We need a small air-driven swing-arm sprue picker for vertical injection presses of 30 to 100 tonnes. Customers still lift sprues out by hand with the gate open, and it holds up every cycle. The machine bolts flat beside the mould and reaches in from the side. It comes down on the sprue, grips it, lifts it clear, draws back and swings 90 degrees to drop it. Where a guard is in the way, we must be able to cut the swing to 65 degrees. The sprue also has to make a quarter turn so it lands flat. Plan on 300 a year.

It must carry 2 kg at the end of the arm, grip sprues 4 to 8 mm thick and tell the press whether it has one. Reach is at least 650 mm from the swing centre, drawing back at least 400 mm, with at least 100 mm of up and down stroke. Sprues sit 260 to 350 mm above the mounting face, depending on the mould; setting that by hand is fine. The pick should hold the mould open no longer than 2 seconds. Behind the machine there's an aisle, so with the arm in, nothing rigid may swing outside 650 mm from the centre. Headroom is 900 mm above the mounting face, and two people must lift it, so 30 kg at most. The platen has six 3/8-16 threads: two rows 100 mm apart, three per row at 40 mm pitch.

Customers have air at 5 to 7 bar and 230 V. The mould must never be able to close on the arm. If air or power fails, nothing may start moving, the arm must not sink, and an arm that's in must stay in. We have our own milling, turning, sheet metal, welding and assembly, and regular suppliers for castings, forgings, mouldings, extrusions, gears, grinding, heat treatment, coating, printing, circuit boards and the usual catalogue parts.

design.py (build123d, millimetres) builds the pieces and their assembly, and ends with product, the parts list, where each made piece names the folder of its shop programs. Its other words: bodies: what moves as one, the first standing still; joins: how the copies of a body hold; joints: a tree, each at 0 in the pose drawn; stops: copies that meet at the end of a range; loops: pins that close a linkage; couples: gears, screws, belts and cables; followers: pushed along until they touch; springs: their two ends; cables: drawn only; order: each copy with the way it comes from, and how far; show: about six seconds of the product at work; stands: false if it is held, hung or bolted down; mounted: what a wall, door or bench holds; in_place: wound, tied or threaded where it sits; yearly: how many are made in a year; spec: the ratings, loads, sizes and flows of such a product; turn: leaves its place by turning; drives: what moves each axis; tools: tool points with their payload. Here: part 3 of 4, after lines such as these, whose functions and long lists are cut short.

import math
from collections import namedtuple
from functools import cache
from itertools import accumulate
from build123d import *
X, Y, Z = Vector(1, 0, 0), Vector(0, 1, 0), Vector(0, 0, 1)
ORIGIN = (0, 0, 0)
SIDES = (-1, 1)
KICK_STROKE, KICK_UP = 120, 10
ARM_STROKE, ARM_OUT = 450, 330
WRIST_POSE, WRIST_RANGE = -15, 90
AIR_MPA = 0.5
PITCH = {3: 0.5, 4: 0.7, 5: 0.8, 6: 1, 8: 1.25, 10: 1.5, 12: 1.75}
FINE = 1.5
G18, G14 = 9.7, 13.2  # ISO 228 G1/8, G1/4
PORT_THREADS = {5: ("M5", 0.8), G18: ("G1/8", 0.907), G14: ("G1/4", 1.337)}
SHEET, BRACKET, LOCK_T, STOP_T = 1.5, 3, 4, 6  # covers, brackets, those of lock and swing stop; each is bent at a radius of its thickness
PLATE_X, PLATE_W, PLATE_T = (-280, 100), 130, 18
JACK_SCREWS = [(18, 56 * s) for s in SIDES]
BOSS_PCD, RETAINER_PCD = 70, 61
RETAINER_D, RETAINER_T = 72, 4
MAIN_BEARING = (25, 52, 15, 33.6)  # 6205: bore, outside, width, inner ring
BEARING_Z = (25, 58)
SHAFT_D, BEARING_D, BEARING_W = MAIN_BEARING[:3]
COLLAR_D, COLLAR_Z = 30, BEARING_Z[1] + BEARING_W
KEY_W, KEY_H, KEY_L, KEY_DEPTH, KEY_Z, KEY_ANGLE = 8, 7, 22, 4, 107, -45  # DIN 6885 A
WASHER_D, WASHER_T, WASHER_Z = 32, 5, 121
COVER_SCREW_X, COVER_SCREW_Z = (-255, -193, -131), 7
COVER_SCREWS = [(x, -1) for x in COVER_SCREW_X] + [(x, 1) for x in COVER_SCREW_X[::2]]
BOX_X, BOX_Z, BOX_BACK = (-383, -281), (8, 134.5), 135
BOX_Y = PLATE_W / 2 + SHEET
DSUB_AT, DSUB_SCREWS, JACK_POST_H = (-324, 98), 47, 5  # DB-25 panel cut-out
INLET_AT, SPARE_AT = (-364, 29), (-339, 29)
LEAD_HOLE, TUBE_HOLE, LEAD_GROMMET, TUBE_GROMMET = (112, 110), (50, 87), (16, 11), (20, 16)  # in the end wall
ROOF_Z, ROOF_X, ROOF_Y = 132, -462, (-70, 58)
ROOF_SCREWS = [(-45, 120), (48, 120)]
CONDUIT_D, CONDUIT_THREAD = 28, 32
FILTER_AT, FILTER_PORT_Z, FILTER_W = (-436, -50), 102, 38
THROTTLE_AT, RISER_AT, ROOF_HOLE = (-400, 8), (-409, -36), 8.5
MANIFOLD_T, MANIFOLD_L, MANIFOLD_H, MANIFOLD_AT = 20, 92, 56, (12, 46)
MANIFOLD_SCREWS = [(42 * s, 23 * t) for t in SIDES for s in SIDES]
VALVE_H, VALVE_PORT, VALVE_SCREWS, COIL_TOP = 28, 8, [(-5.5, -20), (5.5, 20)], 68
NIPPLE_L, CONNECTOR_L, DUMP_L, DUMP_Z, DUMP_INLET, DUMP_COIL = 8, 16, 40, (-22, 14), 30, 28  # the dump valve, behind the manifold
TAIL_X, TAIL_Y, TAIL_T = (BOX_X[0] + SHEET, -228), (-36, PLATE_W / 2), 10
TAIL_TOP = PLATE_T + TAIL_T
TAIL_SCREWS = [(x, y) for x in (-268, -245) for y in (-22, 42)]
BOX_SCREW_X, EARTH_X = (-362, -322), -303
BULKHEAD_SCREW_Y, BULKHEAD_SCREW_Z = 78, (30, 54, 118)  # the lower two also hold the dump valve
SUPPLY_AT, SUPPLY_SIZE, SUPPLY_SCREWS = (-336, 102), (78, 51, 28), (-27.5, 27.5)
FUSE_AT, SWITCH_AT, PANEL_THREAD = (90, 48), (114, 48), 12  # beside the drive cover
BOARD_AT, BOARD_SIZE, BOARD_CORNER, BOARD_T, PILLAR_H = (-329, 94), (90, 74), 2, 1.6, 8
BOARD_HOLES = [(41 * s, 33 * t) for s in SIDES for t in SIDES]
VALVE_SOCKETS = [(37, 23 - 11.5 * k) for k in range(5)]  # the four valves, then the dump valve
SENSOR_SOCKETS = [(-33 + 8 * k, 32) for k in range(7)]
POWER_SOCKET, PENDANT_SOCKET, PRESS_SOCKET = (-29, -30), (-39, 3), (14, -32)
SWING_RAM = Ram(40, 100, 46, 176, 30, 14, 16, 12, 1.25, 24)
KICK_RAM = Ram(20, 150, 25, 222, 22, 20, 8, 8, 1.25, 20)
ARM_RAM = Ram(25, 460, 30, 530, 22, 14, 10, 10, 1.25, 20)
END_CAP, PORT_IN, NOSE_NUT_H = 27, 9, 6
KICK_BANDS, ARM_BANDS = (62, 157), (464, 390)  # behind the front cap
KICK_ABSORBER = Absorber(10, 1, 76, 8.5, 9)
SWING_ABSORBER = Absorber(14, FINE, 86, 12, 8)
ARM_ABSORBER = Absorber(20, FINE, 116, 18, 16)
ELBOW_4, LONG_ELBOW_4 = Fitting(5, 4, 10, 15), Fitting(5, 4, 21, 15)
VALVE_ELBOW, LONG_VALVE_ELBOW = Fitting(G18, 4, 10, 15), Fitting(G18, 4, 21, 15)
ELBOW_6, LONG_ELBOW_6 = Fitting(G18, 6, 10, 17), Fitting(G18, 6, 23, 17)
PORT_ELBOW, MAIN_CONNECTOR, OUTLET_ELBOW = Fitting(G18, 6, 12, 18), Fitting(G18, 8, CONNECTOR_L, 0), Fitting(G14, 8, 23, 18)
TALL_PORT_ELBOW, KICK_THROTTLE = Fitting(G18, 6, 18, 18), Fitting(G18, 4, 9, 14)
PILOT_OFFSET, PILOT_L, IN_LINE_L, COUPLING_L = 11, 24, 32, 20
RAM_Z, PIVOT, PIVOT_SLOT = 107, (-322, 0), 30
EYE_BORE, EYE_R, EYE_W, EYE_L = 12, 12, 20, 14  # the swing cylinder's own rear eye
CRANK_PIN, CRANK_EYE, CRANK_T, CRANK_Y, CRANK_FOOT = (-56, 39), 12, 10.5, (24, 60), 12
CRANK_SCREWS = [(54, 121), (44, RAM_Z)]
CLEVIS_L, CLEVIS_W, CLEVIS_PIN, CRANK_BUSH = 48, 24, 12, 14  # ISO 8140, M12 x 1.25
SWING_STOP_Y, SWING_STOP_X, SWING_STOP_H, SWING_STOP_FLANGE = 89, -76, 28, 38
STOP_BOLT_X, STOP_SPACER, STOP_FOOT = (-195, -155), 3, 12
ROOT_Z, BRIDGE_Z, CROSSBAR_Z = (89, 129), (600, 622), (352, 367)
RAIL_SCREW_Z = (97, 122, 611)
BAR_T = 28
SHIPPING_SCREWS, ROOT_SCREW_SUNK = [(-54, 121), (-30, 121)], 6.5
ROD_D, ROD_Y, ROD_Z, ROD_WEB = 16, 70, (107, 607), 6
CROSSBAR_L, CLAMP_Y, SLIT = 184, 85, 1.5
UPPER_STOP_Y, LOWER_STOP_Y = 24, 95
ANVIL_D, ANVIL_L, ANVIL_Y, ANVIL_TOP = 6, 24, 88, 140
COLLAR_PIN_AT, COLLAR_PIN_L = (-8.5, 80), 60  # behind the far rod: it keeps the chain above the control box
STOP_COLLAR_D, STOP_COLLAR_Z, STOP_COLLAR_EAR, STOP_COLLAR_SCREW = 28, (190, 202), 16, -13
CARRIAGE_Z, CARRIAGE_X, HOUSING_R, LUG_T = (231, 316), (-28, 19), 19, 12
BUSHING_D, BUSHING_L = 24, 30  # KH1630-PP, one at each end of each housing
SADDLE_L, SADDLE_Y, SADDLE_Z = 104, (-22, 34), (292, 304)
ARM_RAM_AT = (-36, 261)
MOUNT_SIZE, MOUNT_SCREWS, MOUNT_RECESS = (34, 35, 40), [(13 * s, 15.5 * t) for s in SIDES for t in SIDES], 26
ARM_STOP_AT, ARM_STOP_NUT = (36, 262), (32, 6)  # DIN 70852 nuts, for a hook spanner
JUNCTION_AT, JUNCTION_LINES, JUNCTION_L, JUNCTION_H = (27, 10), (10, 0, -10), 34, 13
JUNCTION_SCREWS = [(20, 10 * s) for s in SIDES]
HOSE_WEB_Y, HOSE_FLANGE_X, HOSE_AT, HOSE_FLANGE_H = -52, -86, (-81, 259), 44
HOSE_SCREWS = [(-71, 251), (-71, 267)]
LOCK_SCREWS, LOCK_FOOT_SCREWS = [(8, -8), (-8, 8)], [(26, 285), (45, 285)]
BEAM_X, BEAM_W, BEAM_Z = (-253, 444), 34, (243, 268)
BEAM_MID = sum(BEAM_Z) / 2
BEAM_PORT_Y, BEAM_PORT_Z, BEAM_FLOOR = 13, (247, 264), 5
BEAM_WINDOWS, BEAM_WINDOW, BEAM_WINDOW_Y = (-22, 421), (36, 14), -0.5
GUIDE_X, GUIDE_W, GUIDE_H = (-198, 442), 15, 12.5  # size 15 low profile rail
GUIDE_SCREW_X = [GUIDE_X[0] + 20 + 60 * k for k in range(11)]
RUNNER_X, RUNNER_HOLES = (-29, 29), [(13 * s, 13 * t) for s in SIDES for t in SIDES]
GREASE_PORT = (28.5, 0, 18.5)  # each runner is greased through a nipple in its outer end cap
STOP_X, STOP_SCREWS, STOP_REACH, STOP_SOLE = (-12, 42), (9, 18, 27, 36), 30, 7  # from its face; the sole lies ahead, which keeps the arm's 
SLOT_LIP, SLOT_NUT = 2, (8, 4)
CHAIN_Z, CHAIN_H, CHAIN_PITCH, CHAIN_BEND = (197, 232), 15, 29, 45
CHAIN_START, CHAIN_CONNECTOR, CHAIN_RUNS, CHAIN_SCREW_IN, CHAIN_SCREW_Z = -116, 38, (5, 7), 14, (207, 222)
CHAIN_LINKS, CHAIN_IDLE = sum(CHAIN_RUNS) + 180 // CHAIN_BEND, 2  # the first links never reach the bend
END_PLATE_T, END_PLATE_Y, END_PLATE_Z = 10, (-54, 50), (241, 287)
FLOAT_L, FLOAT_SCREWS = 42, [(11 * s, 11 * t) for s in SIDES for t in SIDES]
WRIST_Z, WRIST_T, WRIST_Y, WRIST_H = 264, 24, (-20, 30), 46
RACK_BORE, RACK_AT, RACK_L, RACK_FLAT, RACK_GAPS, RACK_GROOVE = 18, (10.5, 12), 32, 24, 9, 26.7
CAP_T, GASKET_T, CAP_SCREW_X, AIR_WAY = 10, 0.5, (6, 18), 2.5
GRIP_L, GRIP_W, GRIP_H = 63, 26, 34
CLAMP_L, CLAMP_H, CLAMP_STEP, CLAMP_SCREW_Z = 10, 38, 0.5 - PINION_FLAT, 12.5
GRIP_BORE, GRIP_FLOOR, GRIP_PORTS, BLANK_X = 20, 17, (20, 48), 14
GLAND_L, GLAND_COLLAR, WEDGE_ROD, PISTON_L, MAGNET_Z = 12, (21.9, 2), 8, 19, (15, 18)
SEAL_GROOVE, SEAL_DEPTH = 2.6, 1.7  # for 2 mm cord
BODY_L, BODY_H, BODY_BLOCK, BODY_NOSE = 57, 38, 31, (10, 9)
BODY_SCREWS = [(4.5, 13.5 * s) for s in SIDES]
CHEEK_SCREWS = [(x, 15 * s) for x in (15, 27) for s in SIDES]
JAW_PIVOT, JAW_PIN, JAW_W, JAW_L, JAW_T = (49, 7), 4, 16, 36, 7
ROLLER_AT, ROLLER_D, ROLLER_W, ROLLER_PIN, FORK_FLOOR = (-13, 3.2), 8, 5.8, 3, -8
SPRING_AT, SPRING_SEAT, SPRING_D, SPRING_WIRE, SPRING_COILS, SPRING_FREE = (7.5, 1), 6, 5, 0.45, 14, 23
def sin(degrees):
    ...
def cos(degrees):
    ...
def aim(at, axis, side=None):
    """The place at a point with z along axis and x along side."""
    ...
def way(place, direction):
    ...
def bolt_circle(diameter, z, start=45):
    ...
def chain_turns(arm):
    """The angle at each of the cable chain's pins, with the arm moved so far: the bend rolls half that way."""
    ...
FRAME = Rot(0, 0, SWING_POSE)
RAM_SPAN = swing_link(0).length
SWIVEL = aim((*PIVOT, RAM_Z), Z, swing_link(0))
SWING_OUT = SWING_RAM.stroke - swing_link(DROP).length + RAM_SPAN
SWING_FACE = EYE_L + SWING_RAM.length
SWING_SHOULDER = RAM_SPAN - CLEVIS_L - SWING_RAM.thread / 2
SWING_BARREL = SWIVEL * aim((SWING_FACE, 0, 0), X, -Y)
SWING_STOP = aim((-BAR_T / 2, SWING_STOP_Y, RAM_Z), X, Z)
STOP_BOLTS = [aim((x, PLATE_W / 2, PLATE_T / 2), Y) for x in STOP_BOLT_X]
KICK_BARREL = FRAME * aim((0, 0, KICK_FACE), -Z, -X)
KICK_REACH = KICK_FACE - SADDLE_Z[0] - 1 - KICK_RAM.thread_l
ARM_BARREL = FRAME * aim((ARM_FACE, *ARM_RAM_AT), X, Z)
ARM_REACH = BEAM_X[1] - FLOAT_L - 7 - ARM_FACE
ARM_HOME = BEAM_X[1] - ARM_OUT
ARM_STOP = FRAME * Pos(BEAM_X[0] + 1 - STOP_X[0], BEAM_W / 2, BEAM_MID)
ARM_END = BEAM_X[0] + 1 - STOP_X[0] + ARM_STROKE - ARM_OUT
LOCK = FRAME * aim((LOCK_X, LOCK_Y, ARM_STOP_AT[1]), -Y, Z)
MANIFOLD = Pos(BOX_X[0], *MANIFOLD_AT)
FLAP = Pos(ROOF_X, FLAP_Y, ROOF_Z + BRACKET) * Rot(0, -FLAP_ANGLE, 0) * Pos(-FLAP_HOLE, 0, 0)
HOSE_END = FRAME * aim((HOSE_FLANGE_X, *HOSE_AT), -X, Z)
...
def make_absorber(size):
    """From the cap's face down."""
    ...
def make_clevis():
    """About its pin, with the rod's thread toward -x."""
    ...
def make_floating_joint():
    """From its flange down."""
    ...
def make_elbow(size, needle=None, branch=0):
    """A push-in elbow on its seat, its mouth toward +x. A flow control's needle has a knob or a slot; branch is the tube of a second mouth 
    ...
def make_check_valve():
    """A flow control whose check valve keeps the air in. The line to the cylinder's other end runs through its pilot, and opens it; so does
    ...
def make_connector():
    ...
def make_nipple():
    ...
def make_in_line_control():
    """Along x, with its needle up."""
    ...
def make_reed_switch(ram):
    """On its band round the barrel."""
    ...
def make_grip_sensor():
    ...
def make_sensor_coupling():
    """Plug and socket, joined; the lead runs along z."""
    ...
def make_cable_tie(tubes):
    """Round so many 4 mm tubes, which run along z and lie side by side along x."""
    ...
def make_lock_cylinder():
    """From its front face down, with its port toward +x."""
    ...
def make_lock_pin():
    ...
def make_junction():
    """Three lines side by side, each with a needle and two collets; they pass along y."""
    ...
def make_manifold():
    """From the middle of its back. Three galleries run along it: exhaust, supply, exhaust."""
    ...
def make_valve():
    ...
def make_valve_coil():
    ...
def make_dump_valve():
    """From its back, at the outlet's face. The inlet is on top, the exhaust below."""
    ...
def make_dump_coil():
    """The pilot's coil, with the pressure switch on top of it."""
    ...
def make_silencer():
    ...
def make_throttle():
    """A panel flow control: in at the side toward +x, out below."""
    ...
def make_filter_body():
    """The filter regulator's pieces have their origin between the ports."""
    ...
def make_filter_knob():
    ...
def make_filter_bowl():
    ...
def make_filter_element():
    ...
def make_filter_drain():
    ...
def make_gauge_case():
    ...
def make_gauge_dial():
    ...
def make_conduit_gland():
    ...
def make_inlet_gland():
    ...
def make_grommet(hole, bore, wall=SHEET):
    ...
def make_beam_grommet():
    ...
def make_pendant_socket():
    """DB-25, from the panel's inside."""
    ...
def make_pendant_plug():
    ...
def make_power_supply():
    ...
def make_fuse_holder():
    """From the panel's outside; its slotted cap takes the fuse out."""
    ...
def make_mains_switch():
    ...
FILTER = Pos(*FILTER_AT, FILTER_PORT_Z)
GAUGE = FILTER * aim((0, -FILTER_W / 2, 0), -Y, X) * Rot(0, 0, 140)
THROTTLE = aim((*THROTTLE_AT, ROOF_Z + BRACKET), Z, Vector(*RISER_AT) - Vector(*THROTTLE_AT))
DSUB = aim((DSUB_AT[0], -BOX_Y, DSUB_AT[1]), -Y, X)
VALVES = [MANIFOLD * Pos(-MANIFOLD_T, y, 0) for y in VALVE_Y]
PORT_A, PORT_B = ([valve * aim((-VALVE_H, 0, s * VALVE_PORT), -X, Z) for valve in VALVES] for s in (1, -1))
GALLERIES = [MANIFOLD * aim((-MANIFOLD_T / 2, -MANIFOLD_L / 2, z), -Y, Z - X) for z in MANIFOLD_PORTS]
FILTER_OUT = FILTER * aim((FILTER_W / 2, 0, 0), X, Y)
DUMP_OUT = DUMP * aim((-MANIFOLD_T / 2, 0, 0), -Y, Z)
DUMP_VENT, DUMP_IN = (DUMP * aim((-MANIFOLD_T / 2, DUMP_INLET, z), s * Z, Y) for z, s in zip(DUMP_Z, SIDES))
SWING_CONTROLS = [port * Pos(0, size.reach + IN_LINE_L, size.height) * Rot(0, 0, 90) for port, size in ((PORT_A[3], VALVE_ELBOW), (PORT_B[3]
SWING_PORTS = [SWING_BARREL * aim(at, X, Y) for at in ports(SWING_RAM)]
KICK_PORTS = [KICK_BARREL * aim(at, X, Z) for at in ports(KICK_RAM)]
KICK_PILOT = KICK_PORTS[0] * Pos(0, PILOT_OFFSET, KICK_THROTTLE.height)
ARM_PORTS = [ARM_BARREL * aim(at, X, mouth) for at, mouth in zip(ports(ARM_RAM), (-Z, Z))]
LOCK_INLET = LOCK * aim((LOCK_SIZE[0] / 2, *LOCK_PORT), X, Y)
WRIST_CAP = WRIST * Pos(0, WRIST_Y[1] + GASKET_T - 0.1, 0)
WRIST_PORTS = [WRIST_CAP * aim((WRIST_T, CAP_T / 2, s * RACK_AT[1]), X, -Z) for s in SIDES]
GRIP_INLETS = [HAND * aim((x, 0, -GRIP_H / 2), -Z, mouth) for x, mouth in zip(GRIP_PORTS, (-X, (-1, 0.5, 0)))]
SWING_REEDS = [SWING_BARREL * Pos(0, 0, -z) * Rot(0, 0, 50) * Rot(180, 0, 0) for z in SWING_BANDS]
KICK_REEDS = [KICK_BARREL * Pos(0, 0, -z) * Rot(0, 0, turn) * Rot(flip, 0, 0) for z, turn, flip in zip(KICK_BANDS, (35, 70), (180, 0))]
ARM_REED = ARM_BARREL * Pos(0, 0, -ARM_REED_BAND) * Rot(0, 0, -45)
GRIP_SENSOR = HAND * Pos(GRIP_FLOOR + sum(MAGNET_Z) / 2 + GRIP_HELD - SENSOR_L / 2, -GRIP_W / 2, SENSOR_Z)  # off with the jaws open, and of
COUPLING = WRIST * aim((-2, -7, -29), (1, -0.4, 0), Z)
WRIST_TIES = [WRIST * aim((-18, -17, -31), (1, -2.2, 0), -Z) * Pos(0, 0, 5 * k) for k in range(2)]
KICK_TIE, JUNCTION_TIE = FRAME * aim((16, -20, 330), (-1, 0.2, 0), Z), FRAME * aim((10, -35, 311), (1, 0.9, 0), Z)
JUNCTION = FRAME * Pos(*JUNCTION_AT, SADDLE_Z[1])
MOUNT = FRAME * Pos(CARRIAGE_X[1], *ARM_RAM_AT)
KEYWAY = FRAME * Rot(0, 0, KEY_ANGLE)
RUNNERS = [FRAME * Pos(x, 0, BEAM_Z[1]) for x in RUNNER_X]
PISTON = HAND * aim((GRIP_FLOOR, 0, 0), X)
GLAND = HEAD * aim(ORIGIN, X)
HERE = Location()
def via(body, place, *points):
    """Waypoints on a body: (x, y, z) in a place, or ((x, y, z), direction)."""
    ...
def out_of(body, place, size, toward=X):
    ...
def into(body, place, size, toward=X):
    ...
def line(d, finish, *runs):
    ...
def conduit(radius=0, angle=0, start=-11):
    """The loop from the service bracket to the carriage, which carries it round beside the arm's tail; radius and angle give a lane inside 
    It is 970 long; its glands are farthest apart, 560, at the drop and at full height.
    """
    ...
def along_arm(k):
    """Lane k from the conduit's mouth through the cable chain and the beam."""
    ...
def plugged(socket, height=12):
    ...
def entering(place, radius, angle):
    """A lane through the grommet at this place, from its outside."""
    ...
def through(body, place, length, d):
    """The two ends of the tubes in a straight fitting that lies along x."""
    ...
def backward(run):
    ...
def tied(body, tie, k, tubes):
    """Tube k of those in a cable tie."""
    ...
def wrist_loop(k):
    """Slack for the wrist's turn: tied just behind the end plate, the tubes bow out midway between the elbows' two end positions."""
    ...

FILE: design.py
def cables():
    blue, orange, black, red = "#2f7fd0 plastic", "#e8604a plastic", "black plastic", "#b02a20 plastic"
    sensor = [backward(entering(LEAD_ENTRIES[0], 4, 180 + 45 * k) + via("base", HERE, ((-358 + 5 * k, 106, 119), (1, -0.3, 0.3))) + plugged(SENSOR_SOCKETS[5 - k]))
              + via("base", HERE, ((-404 - 3 * k, 92, 121), (-0.2, -1, 0.2)), ((-420, 40 + 3 * k, 125), (-1, -1, 0)), ((-452, 18 + 3 * k, 105), (-1, -0.2, -0.3)))
              + conduit(1.9, 90 * k) for k in range(4)]
    junction = [through("carriage", JUNCTION * Pos(x, 0, JUNCTION_H / 2) * Rot(0, 0, 90), JUNCTION_L, 3) for x in JUNCTION_LINES]
    to_junction = [conduit(8.5, 121 - 33 * k) + via("carriage", FRAME, ((-28, -46, 307 - 5 * k), (1, 0.1, 0.3))) + tied("carriage", JUNCTION_TIE, 2 - k, 3)
                   + junction[k][0] for k in range(3)]
    # The kick's tubes lie in one wide turn, which opens like a coil over the stroke; their tied upper end hangs from the crossbar
    tube_slack = [via("carriage", FRAME, ((43 - 5 * k, 48 + 4 * k, 321 + 6 * k), (1, 0, 0.5)))
                  + via("crossbar", FRAME, ((74, -10, 329 + 5 * k), (-0.6, -1, 0))) + tied("crossbar", KICK_TIE, k, 2) for k in range(2)]
    # The kick switches' leads lie in a loop behind the carriage, with slack for the cylinder's whole stroke
    lead_slack = [via("carriage", FRAME, (-44, -58, 296 + 3 * k), (-33 - 3 * k, -20, 309), ((-33 - 3 * k, 60, 310), Y), ((-33 - 3 * k, 74, 324), Z),
                      ((-31 - 3 * k, 60, 338), -Y)) for k in range(2)]
    over_barrel = via("carriage", FRAME, ((-50, -65, 274), (0, 1, 0.45)), ((-78, -41, 282), -X))
    sweep = FILTER_PORT_Z - DUMP_IN.position.Z - CONNECTOR_L
    pilot = through("crossbar", KICK_PILOT * Rot(0, 0, 180), PILOT_L, 3)
    controls = [through("base", place, IN_LINE_L, 3) for place in SWING_CONTROLS]
    terminals = [via("base", SUPPLY, *[((5 - SUPPLY_SIZE[0] / 2, 8 * (k - 2), SUPPLY_SIZE[2] + z), -Z) for z in (3, 0)]) for k in range(4)]
    cores = [via("base", GLANDS[1], ((2.2 * cos(90 * k), 2.2 * sin(90 * k), -9), -Z)) for k in range(4)]
    return [
        line(CONDUIT_D, "black rubber", conduit(start=9)),
        # Air: regulator to dump valve, and the lock's line, which is under pressure as long as the manifold is
        line(8, black, out_of("base", FILTER_OUT, OUTLET_ELBOW),
             via("base", DUMP_IN, *[((sweep * (cos(a) - 1), 0, CONNECTOR_L + sweep * sin(a)), (sin(a), 0, -cos(a))) for a in (90, 45, 0)], ((0, 0, 4), -Z))),
        line(4, blue, out_of("base", GALLERIES[1], VALVE_ELBOW), via("base", HERE, ((*RISER_AT, 95), Z), ((*RISER_AT, ROOF_Z + 4), Z)),
             via("base", THROTTLE, ((16, 0, 24), -X), ((9, 0, 24), -X))),
        line(4, orange, via("base", THROTTLE, ((0, 0, -3), -Z), ((0, 0, -8), -Z)),
             via("base", HERE, ((-414, 12, 116.5), -X), ((-430, 13, 116.5), (-1, 0.2, -0.1)), ((-452, 21, 109), (-1, 0.3, 0))), to_junction[0]),
        line(4, blue, junction[0][1], via("carriage", FRAME, ((48, 50, 298), (0.8, 0.7, -0.8)), ((74, 67, 285), (1, 0.3, 0))), into("carriage", LOCK_INLET, LONG_ELBOW_4)),
        # Gripper
        line(4, black, out_of("base", PORT_A[0], VALVE_ELBOW), conduit(8.5, 245), along_arm(0), wrist_loop(0), into("hand", GRIP_INLETS[0], LONG_ELBOW_4)),
        line(4, black, out_of("base", PORT_B[0], LONG_VALVE_ELBOW), conduit(8.5, 210), along_arm(1), wrist_loop(1), via("hand", HAND, ((10, 9, -45), (1, 0.4, 0.2))),
             into("hand", GRIP_INLETS[1], LONG_ELBOW_4)),
        # Kick: the lifting line ends in the check valve, and the lowering line passes through its pilot
        line(4, orange, out_of("base", PORT_A[1], VALVE_ELBOW), to_junction[1]),
        line(4, orange, out_of("base", PORT_B[1], LONG_VALVE_ELBOW), to_junction[2]),
        line(4, blue, junction[1][1], tube_slack[0], into("crossbar", KICK_PORTS[0], KICK_THROTTLE)),
        line(4, blue, junction[2][1], tube_slack[1], via("crossbar", KICK_PILOT, ((32, 0, 0), -X)), pilot[0]),
        line(4, blue, pilot[1], via("crossbar", KICK_BARREL, *[((15.7, -3, -z), -Z) for z in KICK_BANDS]), into("crossbar", KICK_PORTS[1], KICK_THROTTLE)),
        # Arm
        line(6, blue, out_of("base", PORT_A[2], ELBOW_6), conduit(8.5, 10), via("carriage", FRAME, ((-26, -38, 292), (1, 0.2, 0.1))),
             into("carriage", ARM_PORTS[0], TALL_PORT_ELBOW)),
        line(6, blue, out_of("base", PORT_B[2], LONG_ELBOW_6), conduit(8.5, 165), over_barrel,
             via("carriage", ARM_BARREL, ((21, 0, -175), -Z), *[((19, 0, -z), -Z) for z in (240, ARM_BANDS[0])]), into("carriage", ARM_PORTS[1], PORT_ELBOW)),
        # Swing, by way of its two flow controls outside the box, and the wrist that shares its valve
        line(6, blue, out_of("base", PORT_A[3], VALVE_ELBOW, Y), controls[0][0]),
        line(6, blue, out_of("base", PORT_B[3], LONG_VALVE_ELBOW, Y), controls[1][0]),
        line(6, blue, controls[0][1], via("base", HERE, ((-440, 124, 73), Z), ((-435, 104, 92), (0.3, -1, 0))), entering(TUBE_ENTRY, 3.4, -90),
             via("base", HERE, ((-300, 36, 72), (1, -0.2, -0.2))), via("swing barrel", SWING_PORTS[0], ((44, -30, 8), Y)), into("swing barrel", SWING_PORTS[0], PORT_ELBOW)),
        line(6, blue, controls[1][1], via("base", HERE, ((-452, 127, 60), Z), ((-446, 104, 83), (0.4, -1, 0))), entering(TUBE_ENTRY, 3.4, 90),
             via("base", HERE, ((-322, 34, 64), (1, -0.6, -0.2)), ((-298, -2, 62), (0.3, -1, 0))), into("swing barrel", SWING_PORTS[1], PORT_ELBOW)),
        line(4, blue, out_of("base", PORT_A[3], VALVE_ELBOW), conduit(8.5, 280), along_arm(2), via("arm", WRIST, ((-8, 12, -34), (1, 0.5, -0.2)), ((20, 29, -41), (1, 0.4, 0))),
             into("arm", WRIST_PORTS[0], ELBOW_4)),
        line(4, blue, out_of("base", PORT_B[3], LONG_VALVE_ELBOW), conduit(8.5, 320), along_arm(3), via("arm", WRIST, ((-6, 7, -31), (1, 0.4, 0)), ((28, 24, -31), (1, 0.6, 0))),
             into("arm", WRIST_PORTS[1], LONG_ELBOW_4)),
        # Valve coils: three cores to each pair, two to the dump valve
        *[line(2.5, red, via("base", valve, ((-2, 0, COIL_TOP + 1.5), (1, 0.3, 0))),
               via("base", HERE, ((-388 - 3 * k, valve.position.Y + 22, 111), Y), ((-394 - 2 * k, 94, 109), Y)), entering(LEAD_ENTRIES[0], 4, 135 - 45 * k),
               plugged(VALVE_SOCKETS[k], 16)) for k, valve in enumerate(VALVES)],
        line(2.5, red, via("base", DUMP, ((-14, DUMP_L + DUMP_COIL / 2 + 2, DUMP_Z[1] + 2), Z), ((-14, DUMP_L + 8, 50), Z)), entering(LEAD_ENTRIES[0], 1.3, 90),
             via("base", HERE, ((-366, 108, 94), (0, -0.3, -1))), plugged(VALVE_SOCKETS[4], 16)),
        # Sensors, two cores each: swing at the drop and at the mould, kick down and up, arm back, sprue held, air on
        *[line(2.5, black, via("swing barrel", reed, ((26.5, 0, 4), (0.3, 0, 1)), ((44, 0, 20), (1, 0, 0.5))), via("base", HERE, ((-298 - 6 * k, 34 + 4 * k, 52), (-0.7, 1, -0.2))),
               entering(LEAD_ENTRIES[1], 3.8, 60 + 45 * k), via("base", HERE, ((-308 - 4 * k, 92, 66), Z), ((-304 - 6 * k, 98, 114), Z)), plugged(SENSOR_SOCKETS[k]))
          for k, reed in enumerate(SWING_REEDS)],
        *[line(2.5, black, sensor[3 - k], lead_slack[k], via("crossbar", KICK_BARREL, ((16.5, 10 + 3 * k, 20), -Z)),
               via("crossbar", KICK_REEDS[k], ((15.8, 0, end - 20 * up), up * Z), ((15.8, 0, end), up * Z))) for k, (end, up) in enumerate(((-20, 1), (4, -1)))],
        line(2.5, black, sensor[1], via("carriage", FRAME, ((-58, -56, 278), (0, 1, 0.3))),
             via("carriage", ARM_REED, ((18.3, 0, 360), -Z), ((18.3, 0, 4), -Z))),
        # The grip sensor's own short lead takes the wrist's turn, and is changed at its coupling
        line(2.5, black, sensor[0], along_arm(4), via("arm", COUPLING, *[((0, 0, z - COUPLING_L / 2), Z) for z in (0, 4)])),
        line(2.5, black, via("arm", COUPLING, *[((0, 0, COUPLING_L / 2 - z), Z) for z in (4, 0)]),
             via("hand", HAND, ((6, -28, -33), (1, -1, 0.4)), ((22, -28, -17), (0.3, 1, 0.9))), via("hand", GRIP_SENSOR, ((0, 1, 0), (1, 0.4, 0)))),
        line(2.5, black, via("base", DUMP, ((-14, DUMP_L + DUMP_COIL / 2 - 2, DUMP_Z[1] + 2), Z), ((-17, DUMP_L + 5, 50), Z)), entering(LEAD_ENTRIES[0], 1.3, -90),
             plugged(SENSOR_SOCKETS[6], 16)),
        # Pendant lead and press cable; both run on for some metres
        line(8, "black rubber", via("base", DSUB, ((0, 0, 31), Z), ((0, 0, 39), Z), ((6, -30, 68), (0.25, -1, 0)), ((19, -82, 68), (0.25, -1, 0)))),
        line(9, "black rubber", via("base", GLANDS[1], ((0, 0, -8), Z), ((0, 0, 25), Z)), via("base", HERE, ((-370, -10, 44), (0, -1, -0.2))),
             via("base", GLANDS[0], ((0, 0, -9), Z), ((0, 0, 25), Z), ((-8, -5, 58), (-0.3, -0.2, 1)))),
        # Behind the bulkhead: pendant and press signals, live by way of fuse and switch, neutral, earth to box, plate and supply, and the 24 V pair
        line(6, "grey plastic", via("base", DSUB, ((0, 0, -9 - SHEET), -Z)), via("base", HERE, ((-316, -31, 72), (0.4, 0.3, -1)), ((-301, -2, 44), (0.1, 1, -0.1))),
             entering(LEAD_ENTRIES[1], 2, -90), via("base", HERE, ((-314, 102, 60), (0.1, 1, 0.6)), ((-302, 118, 82), (0.4, 0, 1))), plugged(PENDANT_SOCKET, 22)),
        line(3, "grey plastic", cores[0], via("base", HERE, ((-349, 99, 55), (0.5, 0, 1))), plugged(PRESS_SOCKET)),
        line(2, "brown plastic", cores[3], via("base", FUSE, ((0, 0, -38), Z), ((0, 0, -28), Z))),
        line(2, "brown plastic", via("base", FUSE, ((5, 0, -18), X)), via("base", SWITCH, ((-5.5, 0, -18), X))),
        line(2, "brown plastic", via("base", SWITCH, ((0, 0, -24), -Z)), via("base", HERE, ((-356, 104, 48), (-1, -0.6, 0))), terminals[1]),
        line(2, "blue plastic", cores[1], via("base", HERE, ((-362, 84, 48), (-1, 0.3, 0))), terminals[0]),
        line(2, "green plastic", cores[2], via("base", HERE, ((-362, 100, 54), (-0.6, 1, 1))), via("base", EARTHS[1], ((0, -4, 1), (0, 1, -0.5)))),
        line(2, "green plastic", via("base", EARTHS[1], ((-3.5, -2, 1), (-1, -1, 0.5))), via("base", HERE, ((-373, 73, 44), (0.2, -0.1, -1)), ((-356, 73, 26), X)),
             via("base", EARTHS[0], ((-4, 0, 1), (1, 0, -0.3)))),
        line(2, "green plastic", via("base", EARTHS[1], ((2, -3.5, 1), (0, -1, 0.5))), terminals[2]),
        line(3, "red plastic", backward(terminals[3]), via("base", HERE, ((-352, 118, 62), (1, 0, 0.3)), ((-314, 112, 68), (1, -0.4, -0.1))), plugged(POWER_SOCKET, 18)),
    ]


if __name__ == "__main__":
    side_rail, guide_rod, rack_piston, wrist_bush, finger, roller = (
        make_side_rail(), make_guide_rod(), make_rack_piston(), make_wrist_bush(), make_finger(), make_roller())
    assembly = Compound(children=[
        HERE * make_base_plate(),  # Base plate-1
        *[Pos(*at, 25) * make_cap_screw(8, 25) for at in JACK_SCREWS],  # Levelling screw
        *[Pos(*at, PLATE_T) * make_nut(8, 4) for at in JACK_SCREWS],  # Levelling nut
        Pos(0, 0, PLATE_T) * make_swing_boss(),  # Swing boss-1
        *[aim(at, -Z) * make_cap_screw(8, 20) for at in bolt_circle(BOSS_PCD, PLATE_T / 2)],  # Boss screw
        *[Pos(0, 0, z) * make_bearing_ring(MAIN_BEARING, True) for z in BEARING_Z],  # Swing bearing outer
        *[Pos(0, 0, z) * make_bearing_ring(MAIN_BEARING, False) for z in BEARING_Z],  # Swing bearing inner
        Pos(0, 0, BEARING_Z[0] + BEARING_W) * make_outer_spacer(),  # Outer spacer-1
        Pos(0, 0, BEARING_Z[0] + BEARING_W) * make_inner_spacer(),  # Inner spacer-1
        Pos(0, 0, COLLAR_Z) * make_bearing_retainer(),  # Bearing retainer-1
        *[Pos(*at) * make_countersunk_screw(4, 12) for at in bolt_circle(RETAINER_PCD, COLLAR_Z + RETAINER_T)],  # Retainer screw
        KEYWAY * make_swing_shaft(),  # Swing shaft-1
        Pos(0, 0, BEARING_Z[0] - 7) * make_slotted_nut(SHAFT_D, 38, 7),  # Shaft nut-1
        KEYWAY * Pos(SHAFT_D / 2 - KEY_DEPTH, 0, KEY_Z) * make_key(),  # Shaft key-1
        KEYWAY * aim((SHAFT_D / 2 - KEY_DEPTH + KEY_H + 12, 0, KEY_Z + 2), X) * make_cap_screw(6, 12),  # Key screw-1
        Pos(0, 0, WASHER_Z) * make_shaft_washer(),  # Shaft washer-1
        Pos(0, 0, WASHER_Z + WASHER_T) * make_dome_nut(),  # Dome nut-1

        Pos(0, 0, PLATE_T) * make_tail_plate(),  # Tail plate-1
        *[Pos(*at, TAIL_TOP) * make_countersunk_screw(8, 25) for at in TAIL_SCREWS],  # Tail screw
        Pos(*PIVOT, TAIL_TOP) * make_pivot_post(),  # Pivot post-1
        aim((*PIVOT, PLATE_T), -Z) * make_ring(13, 24, 2.5),  # Post washer-1
        aim((*PIVOT, PLATE_T - 2.5), -Z) * make_nut(12, 10.8),  # Post nut-1
        SWIVEL * Pos(0, 0, EYE_W / 2 + 0.2) * make_ring(8.4, 16, 1.6),  # Pivot washer-1
        SWIVEL * Pos(0, 0, EYE_W / 2 + 1.8) * make_lock_nut(),  # Pivot nut-1
        SWING_BARREL * make_barrel(SWING_RAM, eye=True),  # Swing cylinder-1
        SWING_BARREL * make_piston_rod(SWING_RAM, SWING_OUT, SWING_SHOULDER - SWING_FACE),  # Swing piston rod-1
        *[at * make_elbow(PORT_ELBOW) for at in SWING_PORTS],  # Swing elbow

        *[at * make_reed_switch(SWING_RAM) for at in SWING_REEDS],  # Swing reed switch
        SWIVEL * aim((SWING_SHOULDER, 0, 0), X, Z) * make_nut(12, 6),  # Clevis nut-1
        SWIVEL * Pos(RAM_SPAN, 0, 0) * make_clevis(),  # Clevis-1
        SWIVEL * Pos(RAM_SPAN, 0, CLEVIS_W / 2) * make_clevis_pin(),  # Clevis pin-1
        SWIVEL * Pos(RAM_SPAN, 0, -CLEVIS_W / 2 - 1.3) * make_e_clip(),  # Pin clip-1
        FRAME * Pos(0, 0, RAM_Z) * make_crank(),  # Crank-1
        FRAME * Pos(*CRANK_PIN, RAM_Z - 5) * make_ring(CLEVIS_PIN, CRANK_BUSH, 10, 0.3),  # Crank bush-1
        *[FRAME * aim((BAR_T / 2 - ROOT_SCREW_SUNK, *at), X) * make_cap_screw(6, 20) for at in CRANK_SCREWS],  # Crank screw
        HERE * make_stop_bracket(),  # Stop bracket-1
        *[at * make_ring(8.4, 16, STOP_SPACER) for at in STOP_BOLTS],  # Stop bracket spacer
        *[at * Pos(0, 0, STOP_SPACER + STOP_T) * make_cap_screw(8, 20) for at in STOP_BOLTS],  # Stop bracket screw
        SWING_STOP * make_absorber(SWING_ABSORBER),  # Swing absorber-1
        aim((SWING_STOP_X, SWING_STOP_Y, RAM_Z), X, Z) * make_nut(SWING_ABSORBER.thread, 7),  # Swing absorber nut-1

        HERE * make_drive_cover(),  # Drive cover-1
        *[aim((x, s * BOX_Y, COVER_SCREW_Z), s * Y) * make_button_screw(5, 10) for x, s in COVER_SCREWS],  # Cover screw
        HERE * make_control_box(),  # Control box-1
        HERE * make_bulkhead(),  # Bulkhead-1
        *[at * make_clinch_nut() for at in box_nuts() + bulkhead_nuts()],  # Clinch nut
        aim((BOX_X[0], BULKHEAD_SCREW_Y, BULKHEAD_SCREW_Z[2]), -X) * make_button_screw(4, 6),  # Bulkhead screw-1
        *[aim((x, BOX_Y, PLATE_T + TAIL_T / 2), Y) * make_button_screw(4, 10) for x in BOX_SCREW_X],  # Box screw
        HERE * make_box_lid(),  # Box lid-1
        *[at * aim((0, 0, -2 * SHEET), -Z) * make_button_screw(4, 6) for at in box_nuts()[:2] + bulkhead_nuts()[3:]],  # Lid screw
        HERE * make_service_bracket(),  # Service bracket-1
        *[aim((BOX_X[0] - BRACKET, *at), -X) * make_cap_screw(4, 8) for at in ROOF_SCREWS],  # Service bracket screw
        TUBE_ENTRY * make_grommet(*TUBE_GROMMET),  # Grommet-1
        LEAD_ENTRIES[0] * make_grommet(*LEAD_GROMMET),  # Lead grommet-1
        LEAD_ENTRIES[1] * make_grommet(*LEAD_GROMMET),  # Lead grommet-2
        aim((SPARE_AT[0], -BOX_Y, SPARE_AT[1]), -Y) * make_grommet(16, 0),  # Blind grommet-1
        Pos(*RISER_AT, ROOF_Z + BRACKET) * make_grommet(ROOF_HOLE, 5.5, BRACKET),  # Tube grommet-1
        *[at * make_inlet_gland() for at in GLANDS],  # Inlet gland
        *[at * Pos(0, 0, -SHEET - 5) * make_nut(20, 5, 24) for at in GLANDS],  # Inlet gland nut
        DSUB * Pos(0, 0, -SHEET) * make_pendant_socket(),  # Pendant socket-1
        *[DSUB * Pos(x, 0, 0) * make_pillar(JACK_POST_H, 4) for x in across(DSUB_SCREWS)],  # Jack post
        DSUB * make_pendant_plug(),  # Pendant plug-1
        *[DSUB * Pos(x, 0, 14) * make_cap_screw(3, 12) for x in across(DSUB_SCREWS)],  # Plug screw
        SUPPLY * make_power_supply(),  # Power supply-1
        *[SUPPLY * aim((x, 0, -SHEET), -Z) * make_cap_screw(3, 6) for x in SUPPLY_SCREWS],  # Supply screw
        FUSE * make_fuse_holder(),  # Fuse holder-1
        FUSE * Pos(0, 0, -SHEET - 4) * make_nut(PANEL_THREAD, 4, 15),  # Fuse holder nut-1
        SWITCH * make_mains_switch(),  # Mains switch-1
        SWITCH * Pos(0, 0, -SHEET - 4) * make_nut(PANEL_THREAD, 4, 15),  # Switch nut-1
        *[at * make_ring(4.3, 9, 0.8) for at in EARTHS],  # Earth lug
        *[at * Pos(0, 0, 0.8) * make_ring(4.3, 8, 0.5) for at in EARTHS],  # Toothed washer
        EARTHS[0] * Pos(0, 0, 1.3) * make_cap_screw(4, 10),  # Earth screw-1
        EARTHS[1] * Pos(0, 0, -SHEET) * make_earth_stud(),  # Earth stud-1
        EARTHS[1] * Pos(0, 0, 1.3) * make_nut(4, 3.2),  # Earth nut-1
        *[BOARD * Pos(*at, -PILLAR_H) * make_pillar(PILLAR_H, 6) for at in BOARD_HOLES],  # Board pillar
        *[BOARD * aim((*at, -PILLAR_H - SHEET), -Z) * make_nut(3, 2.4) for at in BOARD_HOLES],  # Pillar nut
        BOARD * make_relay_board(),  # Relay board-1
        *[BOARD * Pos(*at, BOARD_T) * make_cap_screw(3, 6) for at in BOARD_HOLES],  # Board screw

        MANIFOLD * make_manifold(),  # Manifold-1
        *[MANIFOLD * aim((-MANIFOLD_T, *at), -X) * make_cap_screw(4, 30) for at in MANIFOLD_SCREWS[:2]],  # Lower manifold screw
        *[MANIFOLD * aim((-MANIFOLD_T, *at), -X) * make_cap_screw(4, 25) for at in MANIFOLD_SCREWS[2:]],  # Upper manifold screw
        *[at * make_valve() for at in VALVES],  # Valve
        *[at * make_valve_coil() for at in VALVES],  # Valve coil
        *[valve * aim((-VALVE_H, *at), -X) * make_cap_screw(3, 35) for valve in VALVES for at in VALVE_SCREWS],  # Valve screw
        DUMP_OUT * make_nipple(),  # Nipple-1
        DUMP * make_dump_valve(),  # Dump valve-1
        DUMP * make_dump_coil(),  # Dump valve coil-1
        *[aim((BOX_X[0] - VALVE_H, BULKHEAD_SCREW_Y, z), -X) * make_cap_screw(4, 35) for z in BULKHEAD_SCREW_Z[:2]],  # Dump valve screw
        *[at * make_silencer() for at in (*GALLERIES[::2], DUMP_VENT)],  # Silencer
        DUMP_IN * make_connector(),  # Supply connector-1
        FILTER_OUT * make_elbow(OUTLET_ELBOW),  # Supply elbow-1
        *[at * make_elbow(VALVE_ELBOW) for at in (*PORT_A[:2], GALLERIES[1])],  # Valve elbow
        *[at * make_elbow(LONG_VALVE_ELBOW) for at in PORT_B[:2]],  # Long valve elbow
        *[at * make_elbow(LONG_ELBOW_4) for at in (LOCK_INLET, *GRIP_INLETS)],  # Long elbow
        PORT_A[2] * make_elbow(ELBOW_6),  # Arm valve elbow-1
        PORT_B[2] * make_elbow(LONG_ELBOW_6),  # Long arm valve elbow-1
        PORT_A[3] * make_elbow(VALVE_ELBOW, branch=6),  # Branch elbow-1
        PORT_B[3] * make_elbow(LONG_VALVE_ELBOW, branch=6),  # Long branch elbow-1
        *[at * make_in_line_control() for at in SWING_CONTROLS],  # Swing flow control
        THROTTLE * make_throttle(),  # Panel flow control-1
        THROTTLE * Pos(0, 0, -BRACKET - 4) * make_nut(8, 4),  # Flow control nut-1
        FILTER * make_filter_body(),  # Regulator body-1
        FILTER * make_filter_knob(),  # Regulator bonnet-1
        FILTER * make_filter_bowl(),  # Filter bowl-1
        FILTER * make_filter_element(),  # Filter element-1
        FILTER * make_filter_drain(),  # Filter drain-1
        GAUGE * make_gauge_case(),  # Gauge case-1
        GAUGE * make_gauge_dial(),  # Gauge dial-1
        Pos(*FILTER_AT, ROOF_Z + BRACKET) * make_nut(30, 4, 33),  # Regulator nut-1
        *[at * make_conduit_gland() for at in (FLAP, HOSE_END)],  # Conduit gland
        *[at * Pos(0, 0, -BRACKET - 6) * make_nut(CONDUIT_THREAD, 6, 37) for at in (FLAP, HOSE_END)],  # Conduit nut

        FRAME * Pos(0, 0, ROOT_Z[0]) * make_root_block(),  # Root block-1
        *[FRAME * aim((BAR_T / 2 - ROOT_SCREW_SUNK, *at), X) * make_cap_screw(6, 12) for at in SHIPPING_SCREWS],  # Shipping lock screw
        FRAME * Pos(0, ANVIL_Y, ANVIL_TOP - ANVIL_L) * make_ring(0, ANVIL_D, ANVIL_L, 0.6),  # Kick stop pin-1
        FRAME * Pos(*COLLAR_PIN_AT, ANVIL_TOP - ANVIL_L) * make_ring(0, ANVIL_D, COLLAR_PIN_L, 0.6),  # Collar stop pin-1
        *[FRAME * Pos(0, s * ROD_Y, ROD_Z[0]) * guide_rod for s in SIDES],  # Guide rod
        *[FRAME * aim((0, s * ROD_Y, z + t * ROD_WEB), t * Z) * make_cap_screw(8, 20) for z, t in zip(ROD_Z, SIDES) for s in SIDES],  # Rod screw
        FRAME * Pos(0, ROD_Y, STOP_COLLAR_Z[0]) * make_stop_collar(),  # Stop collar-1
        FRAME * aim((STOP_COLLAR_SCREW, ROD_Y - STOP_COLLAR_EAR / 2, sum(STOP_COLLAR_Z) / 2), -Y) * make_cap_screw(5, 16),  # Stop collar screw-1
        FRAME * Pos(0, 0, BRIDGE_Z[0]) * make_end_bridge(),  # End bridge-1
        *[FRAME * Pos(0, 0, ROOT_Z[0]) * Rot(0, 0, turn) * side_rail for turn in (180, 0)],  # Side rail
        *[FRAME * aim(at, out) * make_button_screw(5, 10) for z in RAIL_SCREW_Z for at, out in rail_screws(z)],  # Rail screw
        FRAME * Pos(0, 0, CROSSBAR_Z[0]) * make_crossbar(),  # Crossbar-1
        *[FRAME * aim((-BAR_T / 2, s * CLAMP_Y, sum(CROSSBAR_Z) / 2), -X) * make_cap_screw(6, 25) for s in SIDES],  # Crossbar clamp screw
        KICK_BARREL * make_barrel(KICK_RAM),  # Kick cylinder-1
        KICK_BARREL * make_piston_rod(KICK_RAM, (KICK_RAM.stroke - KICK_STROKE) / 2 + KICK_UP, KICK_REACH),  # Kick piston rod-1
        FRAME * Pos(0, 0, CROSSBAR_Z[1]) * Rot(0, 0, 30) * make_nut(KICK_RAM.nose, NOSE_NUT_H),  # Nose nut-1
        FRAME * Pos(0, 0, SADDLE_Z[1]) * make_nut(8, 6.8),  # Kick rod nut-1
        KICK_PORTS[0] * make_check_valve(),  # Kick check valve-1
        KICK_PORTS[1] * make_elbow(KICK_THROTTLE, "knob"),  # Kick flow control-1
        *[at * make_reed_switch(KICK_RAM) for at in KICK_REEDS],  # Kick reed switch
        FRAME * aim((0, UPPER_STOP_Y, SADDLE_Z[1] + KICK_UP), -Z) * make_absorber(KICK_ABSORBER),  # Kick absorber-1
        FRAME * aim((0, LOWER_STOP_Y, STOP_COLLAR_Z[1]), -Z) * make_absorber(KICK_ABSORBER),  # Kick absorber-2
        *[FRAME * aim((0, y, zs[0]), -Z, X) * make_nut(10, 5) for y, zs in ((UPPER_STOP_Y, CROSSBAR_Z), (LOWER_STOP_Y, CARRIAGE_Z))],  # Kick absorber nut

        FRAME * make_carriage(),  # Carriage-1
        *[FRAME * Pos(0, s * ROD_Y, z) * make_ring(ROD_D + 0.04, BUSHING_D, BUSHING_L, 0.5) for z in (CARRIAGE_Z[0], CARRIAGE_Z[1] - BUSHING_L) for s in SIDES],  # Ball bushing
        MOUNT * make_cylinder_mount(),  # Cylinder mount-1
        *[MOUNT * aim((MOUNT_SIZE[0], *at), X) * make_cap_screw(5, 45) for at in MOUNT_SCREWS],  # Mount screw
        ARM_BARREL * make_barrel(ARM_RAM),  # Arm cylinder-1
        ARM_BARREL * make_piston_rod(ARM_RAM, (ARM_RAM.stroke - ARM_STROKE) / 2 + ARM_OUT, ARM_REACH),  # Arm piston rod-1
        MOUNT * aim((MOUNT_SIZE[0], 0, 0), X, Z) * make_nut(ARM_RAM.nose, NOSE_NUT_H),  # Nose nut-2
        ARM_PORTS[0] * make_elbow(TALL_PORT_ELBOW, "slot"),  # Long flow control-1
        ARM_PORTS[1] * make_elbow(PORT_ELBOW, "slot"),  # Flow control-1
        ARM_REED * make_reed_switch(ARM_RAM),  # Arm reed switch-1
        *[ARM_BARREL * Pos(0, 0, -z - 2) * make_ring(ARM_RAM.outside, ARM_RAM.outside + 1.6, 4) for z in ARM_BANDS],  # Tube band
        *[FRAME * aim((x, *ARM_STOP_AT), along) * make_absorber(ARM_ABSORBER) for x, along in ((ARM_HOME, X), (ARM_END, -X))],  # Arm absorber
        *[FRAME * aim((x, *ARM_STOP_AT), along, Y + Z) * make_slotted_nut(ARM_ABSORBER.thread, *ARM_STOP_NUT) for x, along in zip(CARRIAGE_X[::-1], (X, -X))],  # Arm absorber nut
        FRAME * make_lock_bracket(),  # Lock bracket-1
        *[FRAME * aim((CARRIAGE_X[1] + LOCK_T, *at), X) * make_cap_screw(4, 12) for at in LOCK_FOOT_SCREWS],  # Lock bracket screw
        LOCK * make_lock_cylinder(),  # Lock cylinder-1
        LOCK * make_lock_pin(),  # Lock pin-1
        *[LOCK * Pos(*at, LOCK_T) * make_button_screw(4, 10) for at in LOCK_SCREWS],  # Lock screw
        JUNCTION * make_junction(),  # Tube junction-1
        *[JUNCTION * Pos(*at, JUNCTION_H) * make_cap_screw(3, 20) for at in JUNCTION_SCREWS],  # Junction screw
        FRAME * make_hose_bracket(),  # Hose bracket-1
        *[FRAME * aim((CARRIAGE_X[0] - BRACKET, *at), -X) * make_cap_screw(4, 10) for at in HOSE_SCREWS],  # Hose bracket screw
        LINKS[0] * Pos(-CHAIN_CONNECTOR, 0, 0) * make_chain_link(False, CHAIN_CONNECTOR, (1,)),  # Fixed chain connector-1
        *[at * make_chain_link(True) for at in LINKS[:-1:2]],  # Outer chain link
        *[at * make_chain_link(False) for at in LINKS[1::2]],  # Inner chain link
        LINKS[-1] * make_chain_link(True, CHAIN_CONNECTOR, (0,)),  # Moving chain connector-1
        *[FRAME * aim((x - CHAIN_SCREW_IN, y + s * BRACKET, z), s * Y) * make_button_screw(4, 6)
          for x, y, s in zip(CHAIN_ENDS, (HOSE_WEB_Y, CHAIN_WEB_Y), SIDES) for z in CHAIN_SCREW_Z],  # Chain screw
        *[at * make_runner() for at in RUNNERS],  # Runner
        *[at * Rot(0, 0, turn) * make_runner_seal() for at in RUNNERS for turn in (180, 0)],  # Runner end cap
        *[at * Rot(0, 0, turn) * aim(GREASE_PORT, X) * make_grease_nipple() for at, turn in zip(RUNNERS, (180, 0))],  # Grease nipple
        *[FRAME * Pos(x + a, b, SADDLE_Z[1] - 4.5) * make_cap_screw(4, 12) for x in RUNNER_X for a, b in RUNNER_HOLES],  # Runner screw

        FRAME * Pos(0, 0, BEAM_MID) * make_arm_beam(),  # Arm beam-1
        *[FRAME * Pos(x, BEAM_WINDOW_Y, BEAM_Z[0]) * make_beam_grommet() for x in BEAM_WINDOWS],  # Beam grommet
        FRAME * Pos(0, 0, BEAM_Z[1]) * make_guide_rail(),  # Guide rail-1
        *[FRAME * Pos(x, 0, BEAM_Z[1] + GUIDE_H - 5) * make_cap_screw(4, 14) for x in GUIDE_SCREW_X],  # Guide rail screw
        ARM_STOP * make_arm_stop(),  # Arm stop-1
        ARM_STOP * Pos(0, -SLOT_LIP, 0) * make_slot_nut(),  # Slot nut-1
        *[ARM_STOP * aim((x, STOP_SOLE - 3, 0), Y) * make_cap_screw(4, 10) for x in STOP_SCREWS],  # Stop screw
        FRAME * make_chain_bracket(),  # Chain bracket-1
        *[FRAME * aim((x, 0, BEAM_Z[0] - BRACKET), -Z) * make_button_screw(4, 8) for x in chain_bracket_screws()],  # Chain bracket screw
        WRIST * make_end_plate(),  # End plate-1
        *[WRIST * aim((-4.5, s * BEAM_PORT_Y, BEAM_PORT_Z[0] - WRIST_Z), X) * make_cap_screw(4, 16) for s in SIDES],  # End plate screw
        FRAME * aim((BEAM_X[1], *ARM_RAM_AT), X, Y) * make_floating_joint(),  # Floating joint-1
        FRAME * aim((BEAM_X[1] - FLOAT_L, *ARM_RAM_AT), -X, Z) * make_nut(10, 5),  # Arm rod nut-1
        *[FRAME * Pos(BEAM_X[1], *ARM_RAM_AT) * aim((END_PLATE_T, *at), X) * make_cap_screw(4, 16) for at in FLOAT_SCREWS],  # Floating joint screw

        WRIST * make_wrist_housing(),  # Wrist housing-1
        *[WRIST * aim((WRIST_T - 4.5, s * BEAM_PORT_Y, 0), X) * make_cap_screw(4, 40) for s in SIDES],  # Wrist screw
        *[WRIST * aim((x, 0, 0), X) * wrist_bush for x in (0, WRIST_T)],  # Wrist bush
        WRIST * Rot(WRIST_POSE, 0, 0) * make_pinion_shaft(),  # Pinion shaft-1
        *[at * rack_piston for at in RACKS],  # Rack piston
        *[at * Pos(0, 0, RACK_GROOVE + SEAL_GROOVE / 2) * make_o_ring(14.5, 2) for at in RACKS],  # Rack seal
        WRIST * Pos(0, WRIST_Y[1], 0) * make_wrist_gasket(),  # Wrist gasket-1
        WRIST_CAP * make_wrist_cap(),  # Wrist cap-1
        *[WRIST_CAP * aim((x, CAP_T - 2, 0), Y) * make_cap_screw(4, 16) for x in CAP_SCREW_X],  # Wrist cap screw
        WRIST_PORTS[0] * make_elbow(ELBOW_4, "slot"),  # Wrist flow control-1
        WRIST_PORTS[1] * make_elbow(LONG_ELBOW_4, "slot"),  # Long wrist flow control-1

        HAND * make_gripper_cylinder(),  # Gripper cylinder-1
        HAND * make_clamp_bar(),  # Clamp bar-1
        *[HAND * aim((CLAMP_L / 2, 3 - GRIP_W / 2, s * CLAMP_SCREW_Z), -Y) * make_cap_screw(4, 16) for s in SIDES],  # Clamp bar screw
        *[HAND * aim((BLANK_X, -GRIP_W / 2, s * CLAMP_SCREW_Z), -Y) * make_set_screw(5, 5) for s in SIDES],  # Blanking screw
        GRIP_SENSOR * make_grip_sensor(),  # Grip sensor-1
        COUPLING * make_sensor_coupling(),  # Sensor coupling-1
        *[at * make_cable_tie(2) for at in (*WRIST_TIES, KICK_TIE)],  # Cable tie
        JUNCTION_TIE * make_cable_tie(3),  # Long cable tie-1
        PISTON * make_gripper_piston(),  # Gripper piston-1
        PISTON * Pos(0, 0, MAGNET_Z[0]) * make_ring(10.1, 18, MAGNET_Z[1] - MAGNET_Z[0]),  # Piston magnet-1
        *[at * make_o_ring(16.5, 2) for at in (PISTON * Pos(0, 0, 10.5), GLAND * Pos(0, 0, -8))],  # Gripper seal
        GLAND * make_rod_gland(),  # Rod gland-1
        GLAND * Pos(0, 0, -3) * make_o_ring(7.5, 1.5),  # Rod seal-1
        PISTON * Pos(0, 0, PISTON_L) * make_wedge(),  # Wedge-1
        HEAD * make_gripper_body(),  # Gripper body-1
        *[HEAD * aim((BODY_BLOCK - 7, *at), X) * make_cap_screw(3, 30) for at in BODY_SCREWS],  # Gripper body screw
        HEAD * make_gripper_cheek(),  # Gripper cheek-1
        *[HEAD * aim((x, -GRIP_W / 2, z), -Y) * make_countersunk_screw(3, 10) for x, z in CHEEK_SCREWS],  # Cheek screw
        *[at * aim((0, -GRIP_W / 2, 0), Y) * make_ring(0, JAW_PIN, GRIP_W, 0.4) for at in FINGERS],  # Finger pin
        *[at * finger for at in FINGERS],  # Finger
        *[at * aim((ROLLER_AT[0], 0, ROLLER_AT[1]), Y) * roller for at in FINGERS],  # Roller
        *[at * aim((ROLLER_AT[0], -JAW_W / 2, ROLLER_AT[1]), Y) * make_ring(0, ROLLER_PIN, JAW_W, 0.3) for at in FINGERS],  # Roller pin
        HEAD * Pos(JAW_PIVOT[0] + SPRING_AT[0], 0, -SPRING_L / 2) * make_jaw_spring(),  # Jaw spring-1
    ])


def made(material, finish, *names):
    return {name: {"folder": name.lower().replace(" ", "_"), "material": material, "finish": finish, "threads": THREADS.get(name, [])} for name in names}


def bought(name, finish, material, grams, *threads):
    return {"bought": name, "finish": finish, "material": material, "grams": grams, "threads": list(threads)}


def standard(finish, names):
    return {piece: {"bought": name, "finish": finish} for piece, name in names.items()}


def thread(male, d, at, along, length, pitch=None):
    return {"male": male, "d": d, "pitch": pitch or PITCH.get(d) or PORT_THREADS[d][1], "from": list(at), "to": list(Vector(at) + along * length)}


def cylinder_unit(name, ram, barrel_grams, rod_grams, reach, eye=False):
    """It is held by its nose thread, or swings on a rear eye."""
    ends = "self-setting air cushions, bushed rear eye" if eye else "rubber bumpers"
    unit = f"round air cylinder, double acting, bore {ram.bore} x stroke {ram.stroke}, magnetic piston, {ends}"
    threads = [thread(False, G18, at, -X, 6) for at in ports(ram)] + [thread(True, ram.nose, ORIGIN, Z, ram.nose_l, FINE)] * (not eye)
    return {f"{name} cylinder": bought(unit, "aluminium", ALUMINIUM, barrel_grams, *threads),
            f"{name} piston rod": bought(unit, "chrome", "steel", rod_grams, thread(True, ram.thread, (0, 0, reach), Z, ram.thread_l, ram.pitch))}


def absorber_unit(size, stroke, grams, kind=""):
    return bought(f"{kind}hydraulic shock absorber M{size.thread}x{size.pitch}, stroke {stroke}", BLACK, "steel", grams,
                  thread(True, size.thread, (0, 0, -size.length), Z, size.length - size.cap_l - 2, size.pitch))


def fitting(kind, size, finish="black plastic"):
    return bought(f"push-in {kind} with sealing washer, {PORT_THREADS[size.thread][0]} to {size.tube} mm tube", finish, "brass", 2 * size.tube,
                  thread(True, size.thread, ORIGIN, -Z, 4))


def pillar_unit(height, depth):
    return bought(f"hexagon pillar M3x{height}, male and female", "brass", "brass", height / 4,
                  thread(True, 3, ORIGIN, -Z, 6), thread(False, 3, (0, 0, height), -Z, depth))


def ring_nut(name, d, height, finish, material, grams, pitch=FINE):
    return bought(f"{name} M{d}x{pitch}", finish, material, grams, thread(False, d, ORIGIN, Z, height, pitch))


def each(name, *numbers):
    return [f"{name}-{n}" for n in numbers]


def all_of(name, count):
    return each(name, *range(1, count + 1))


def ones(*names):
    return [f"{name}-1" for name in names]


def put(copies, place=HERE, along=Z, travel=40):
    """A step of assembly: the copies, or the one piece or group of that name, come from along."""
    if isinstance(copies, str):
        copies = [copies] if copies.startswith("@") else ones(copies)
    return {"put": copies, "from": list(way(place, along).normalized()), "travel": travel}


def group(name, *steps):
    return {"group": name, "steps": list(steps)}


def joint(name, kind, on, moves, place, axis, limits=None, **more):
    return {"name": name, "type": kind, "on": on, "moves": moves, "at": list(place.position), "axis": list(way(place, axis)),
            **({"range": list(limits)} if limits else {}), **more}

def arm_stroke(start, end, seconds, swing):
    count = math.ceil(abs(end - start) / CHAIN_PITCH)
    places = [start + (end - start) * (n + 1) / count for n in range(count)]
    return [{"move": {"swing": swing, "arm": arm, **{f"chain pin {k}": chain_turns(arm)[k] - CHAIN_TURNS[k] for k in range(CHAIN_IDLE, CHAIN_LINKS)}},
             "seconds": seconds / count, "steady": True} for arm in places]


def air(port, chamber):
    return {"of": "air", "bar": 7, "in": list(port.position), "out": list(chamber.position)}


def thrust(bore, rod=0):
    return AIR_MPA * math.pi / 4 * (bore ** 2 - rod ** 2)


def drive(name, fixed, moving, rated, speed):
    """Rated at 0.5 MPa, peak at 0.7."""
    return {"joint": name, "by": ones(fixed, moving), "rated": round(rated, 2), "peak": round(1.4 * rated, 2), "speed": speed}


ALUMINIUM, STEEL, TURNING_STEEL, SHEET_STEEL = "aluminium 6061-T6", "mild steel S235", "free-cutting steel 11SMnPb30", "steel DC01"
WHITE, BLACK, ZINC = "white paint", "blackened steel", "zinc steel"
GUIDE, REGULATOR = "linear guide, size 15 rail 640 long with two runners", "filter regulator G1/4 with gauge"
VALVE = "5/2 double solenoid valve G1/8, both pilots at one end, 24 V 1.5 W"
DUMP_VALVE = "3/2 soft-start and dump valve G1/8, shut and venting without current, 24 V 1.5 W, with a pressure switch set to 0.4 MPa"
CHAIN = "cable chain 15x35, bend radius 38, 16 links, end connectors with captive M4 nuts"
FILTER_UNIT = ones("Regulator body", "Regulator bonnet", "Filter bowl", "Filter element", "Filter drain", "Gauge case", "Gauge dial")
CHAIN_UNIT = ["Fixed chain connector-1", *[f"{kind} chain link-{n + 1}" for n in range(CHAIN_LINKS // 2) for kind in ("Outer", "Inner")],
              "Moving chain connector-1"]
RUNNER_UNITS = all_of("Runner", 2) + all_of("Runner end cap", 4) + all_of("Grease nipple", 2)

THREADS = {
    "Stop bracket": [thread(False, SWING_ABSORBER.thread, (SWING_STOP_X, SWING_STOP_Y, RAM_Z), -X, STOP_T, FINE)],
    "Crossbar": [thread(False, KICK_ABSORBER.thread, (0, UPPER_STOP_Y, 0), Z, 15, KICK_ABSORBER.pitch)],
    "Carriage": [thread(False, KICK_ABSORBER.thread, (0, LOWER_STOP_Y, CARRIAGE_Z[0]), Z, 12, KICK_ABSORBER.pitch),
                 thread(False, ARM_ABSORBER.thread, (CARRIAGE_X[0], *ARM_STOP_AT), X, CARRIAGE_X[1] - CARRIAGE_X[0], FINE)],
    "Gripper piston": [thread(False, 5, (0, 0, PISTON_L), -Z, 11)],
    "Wedge": [thread(True, 5, (0, 0, -9), Z, 7.5)],
}

product = {
    "name": "Pneumatic swing-arm sprue picker",
    "yearly": 300,
    "pieces": {
        **made(STEEL, WHITE, "Base plate", "Swing boss", "Service bracket", "Hose bracket", "Lock bracket", "Chain bracket", "Stop bracket"),
        **made(STEEL, ZINC, "Tail plate", "Slot nut", "Stop collar"),
        **made(STEEL, BLACK, "Inner spacer", "Outer spacer"),
        **made(TURNING_STEEL, BLACK, "Bearing retainer"),
        **made(TURNING_STEEL, ZINC, "Shaft washer"),
        **made("steel C45", BLACK, "Swing shaft", "Pivot post", "Crank"),
        **made("alloy steel 42CrMo4", BLACK, "Clevis pin", "Pinion shaft"),
        **made(SHEET_STEEL, WHITE, "Drive cover", "Control box", "Box lid"),
        **made("galvanised steel DX51D", ZINC, "Bulkhead"),
        **made(ALUMINIUM, WHITE, "Carriage", "Cylinder mount", "End bridge"),
        **made(ALUMINIUM, "aluminium", "Root block", "Crossbar", "Arm stop", "End plate", "Wrist housing", "Wrist cap",
               "Gripper cylinder", "Gripper piston", "Clamp bar", "Gripper body", "Gripper cheek"),
        **made("aluminium 6063-T6", "aluminium", "Side rail", "Arm beam"),
        **made("hardened shaft steel", "chrome", "Guide rod"),
        **made("stainless steel 303", "stainless steel", "Rack piston"),
        **made("phosphor bronze", "bronze", "Wrist bush", "Rod gland"),
        **made("alloy steel 42CrMo4", "nickel", "Finger"),
        **made("bearing steel 100Cr6", "steel", "Roller"),
        **made("spring steel", BLACK, "Jaw spring"),
        **made("rubber NBR", "black rubber", "Wrist gasket"),
        **made("FR4", "green plastic", "Relay board"),
        **made("steel C45", "steel", "Wedge"),
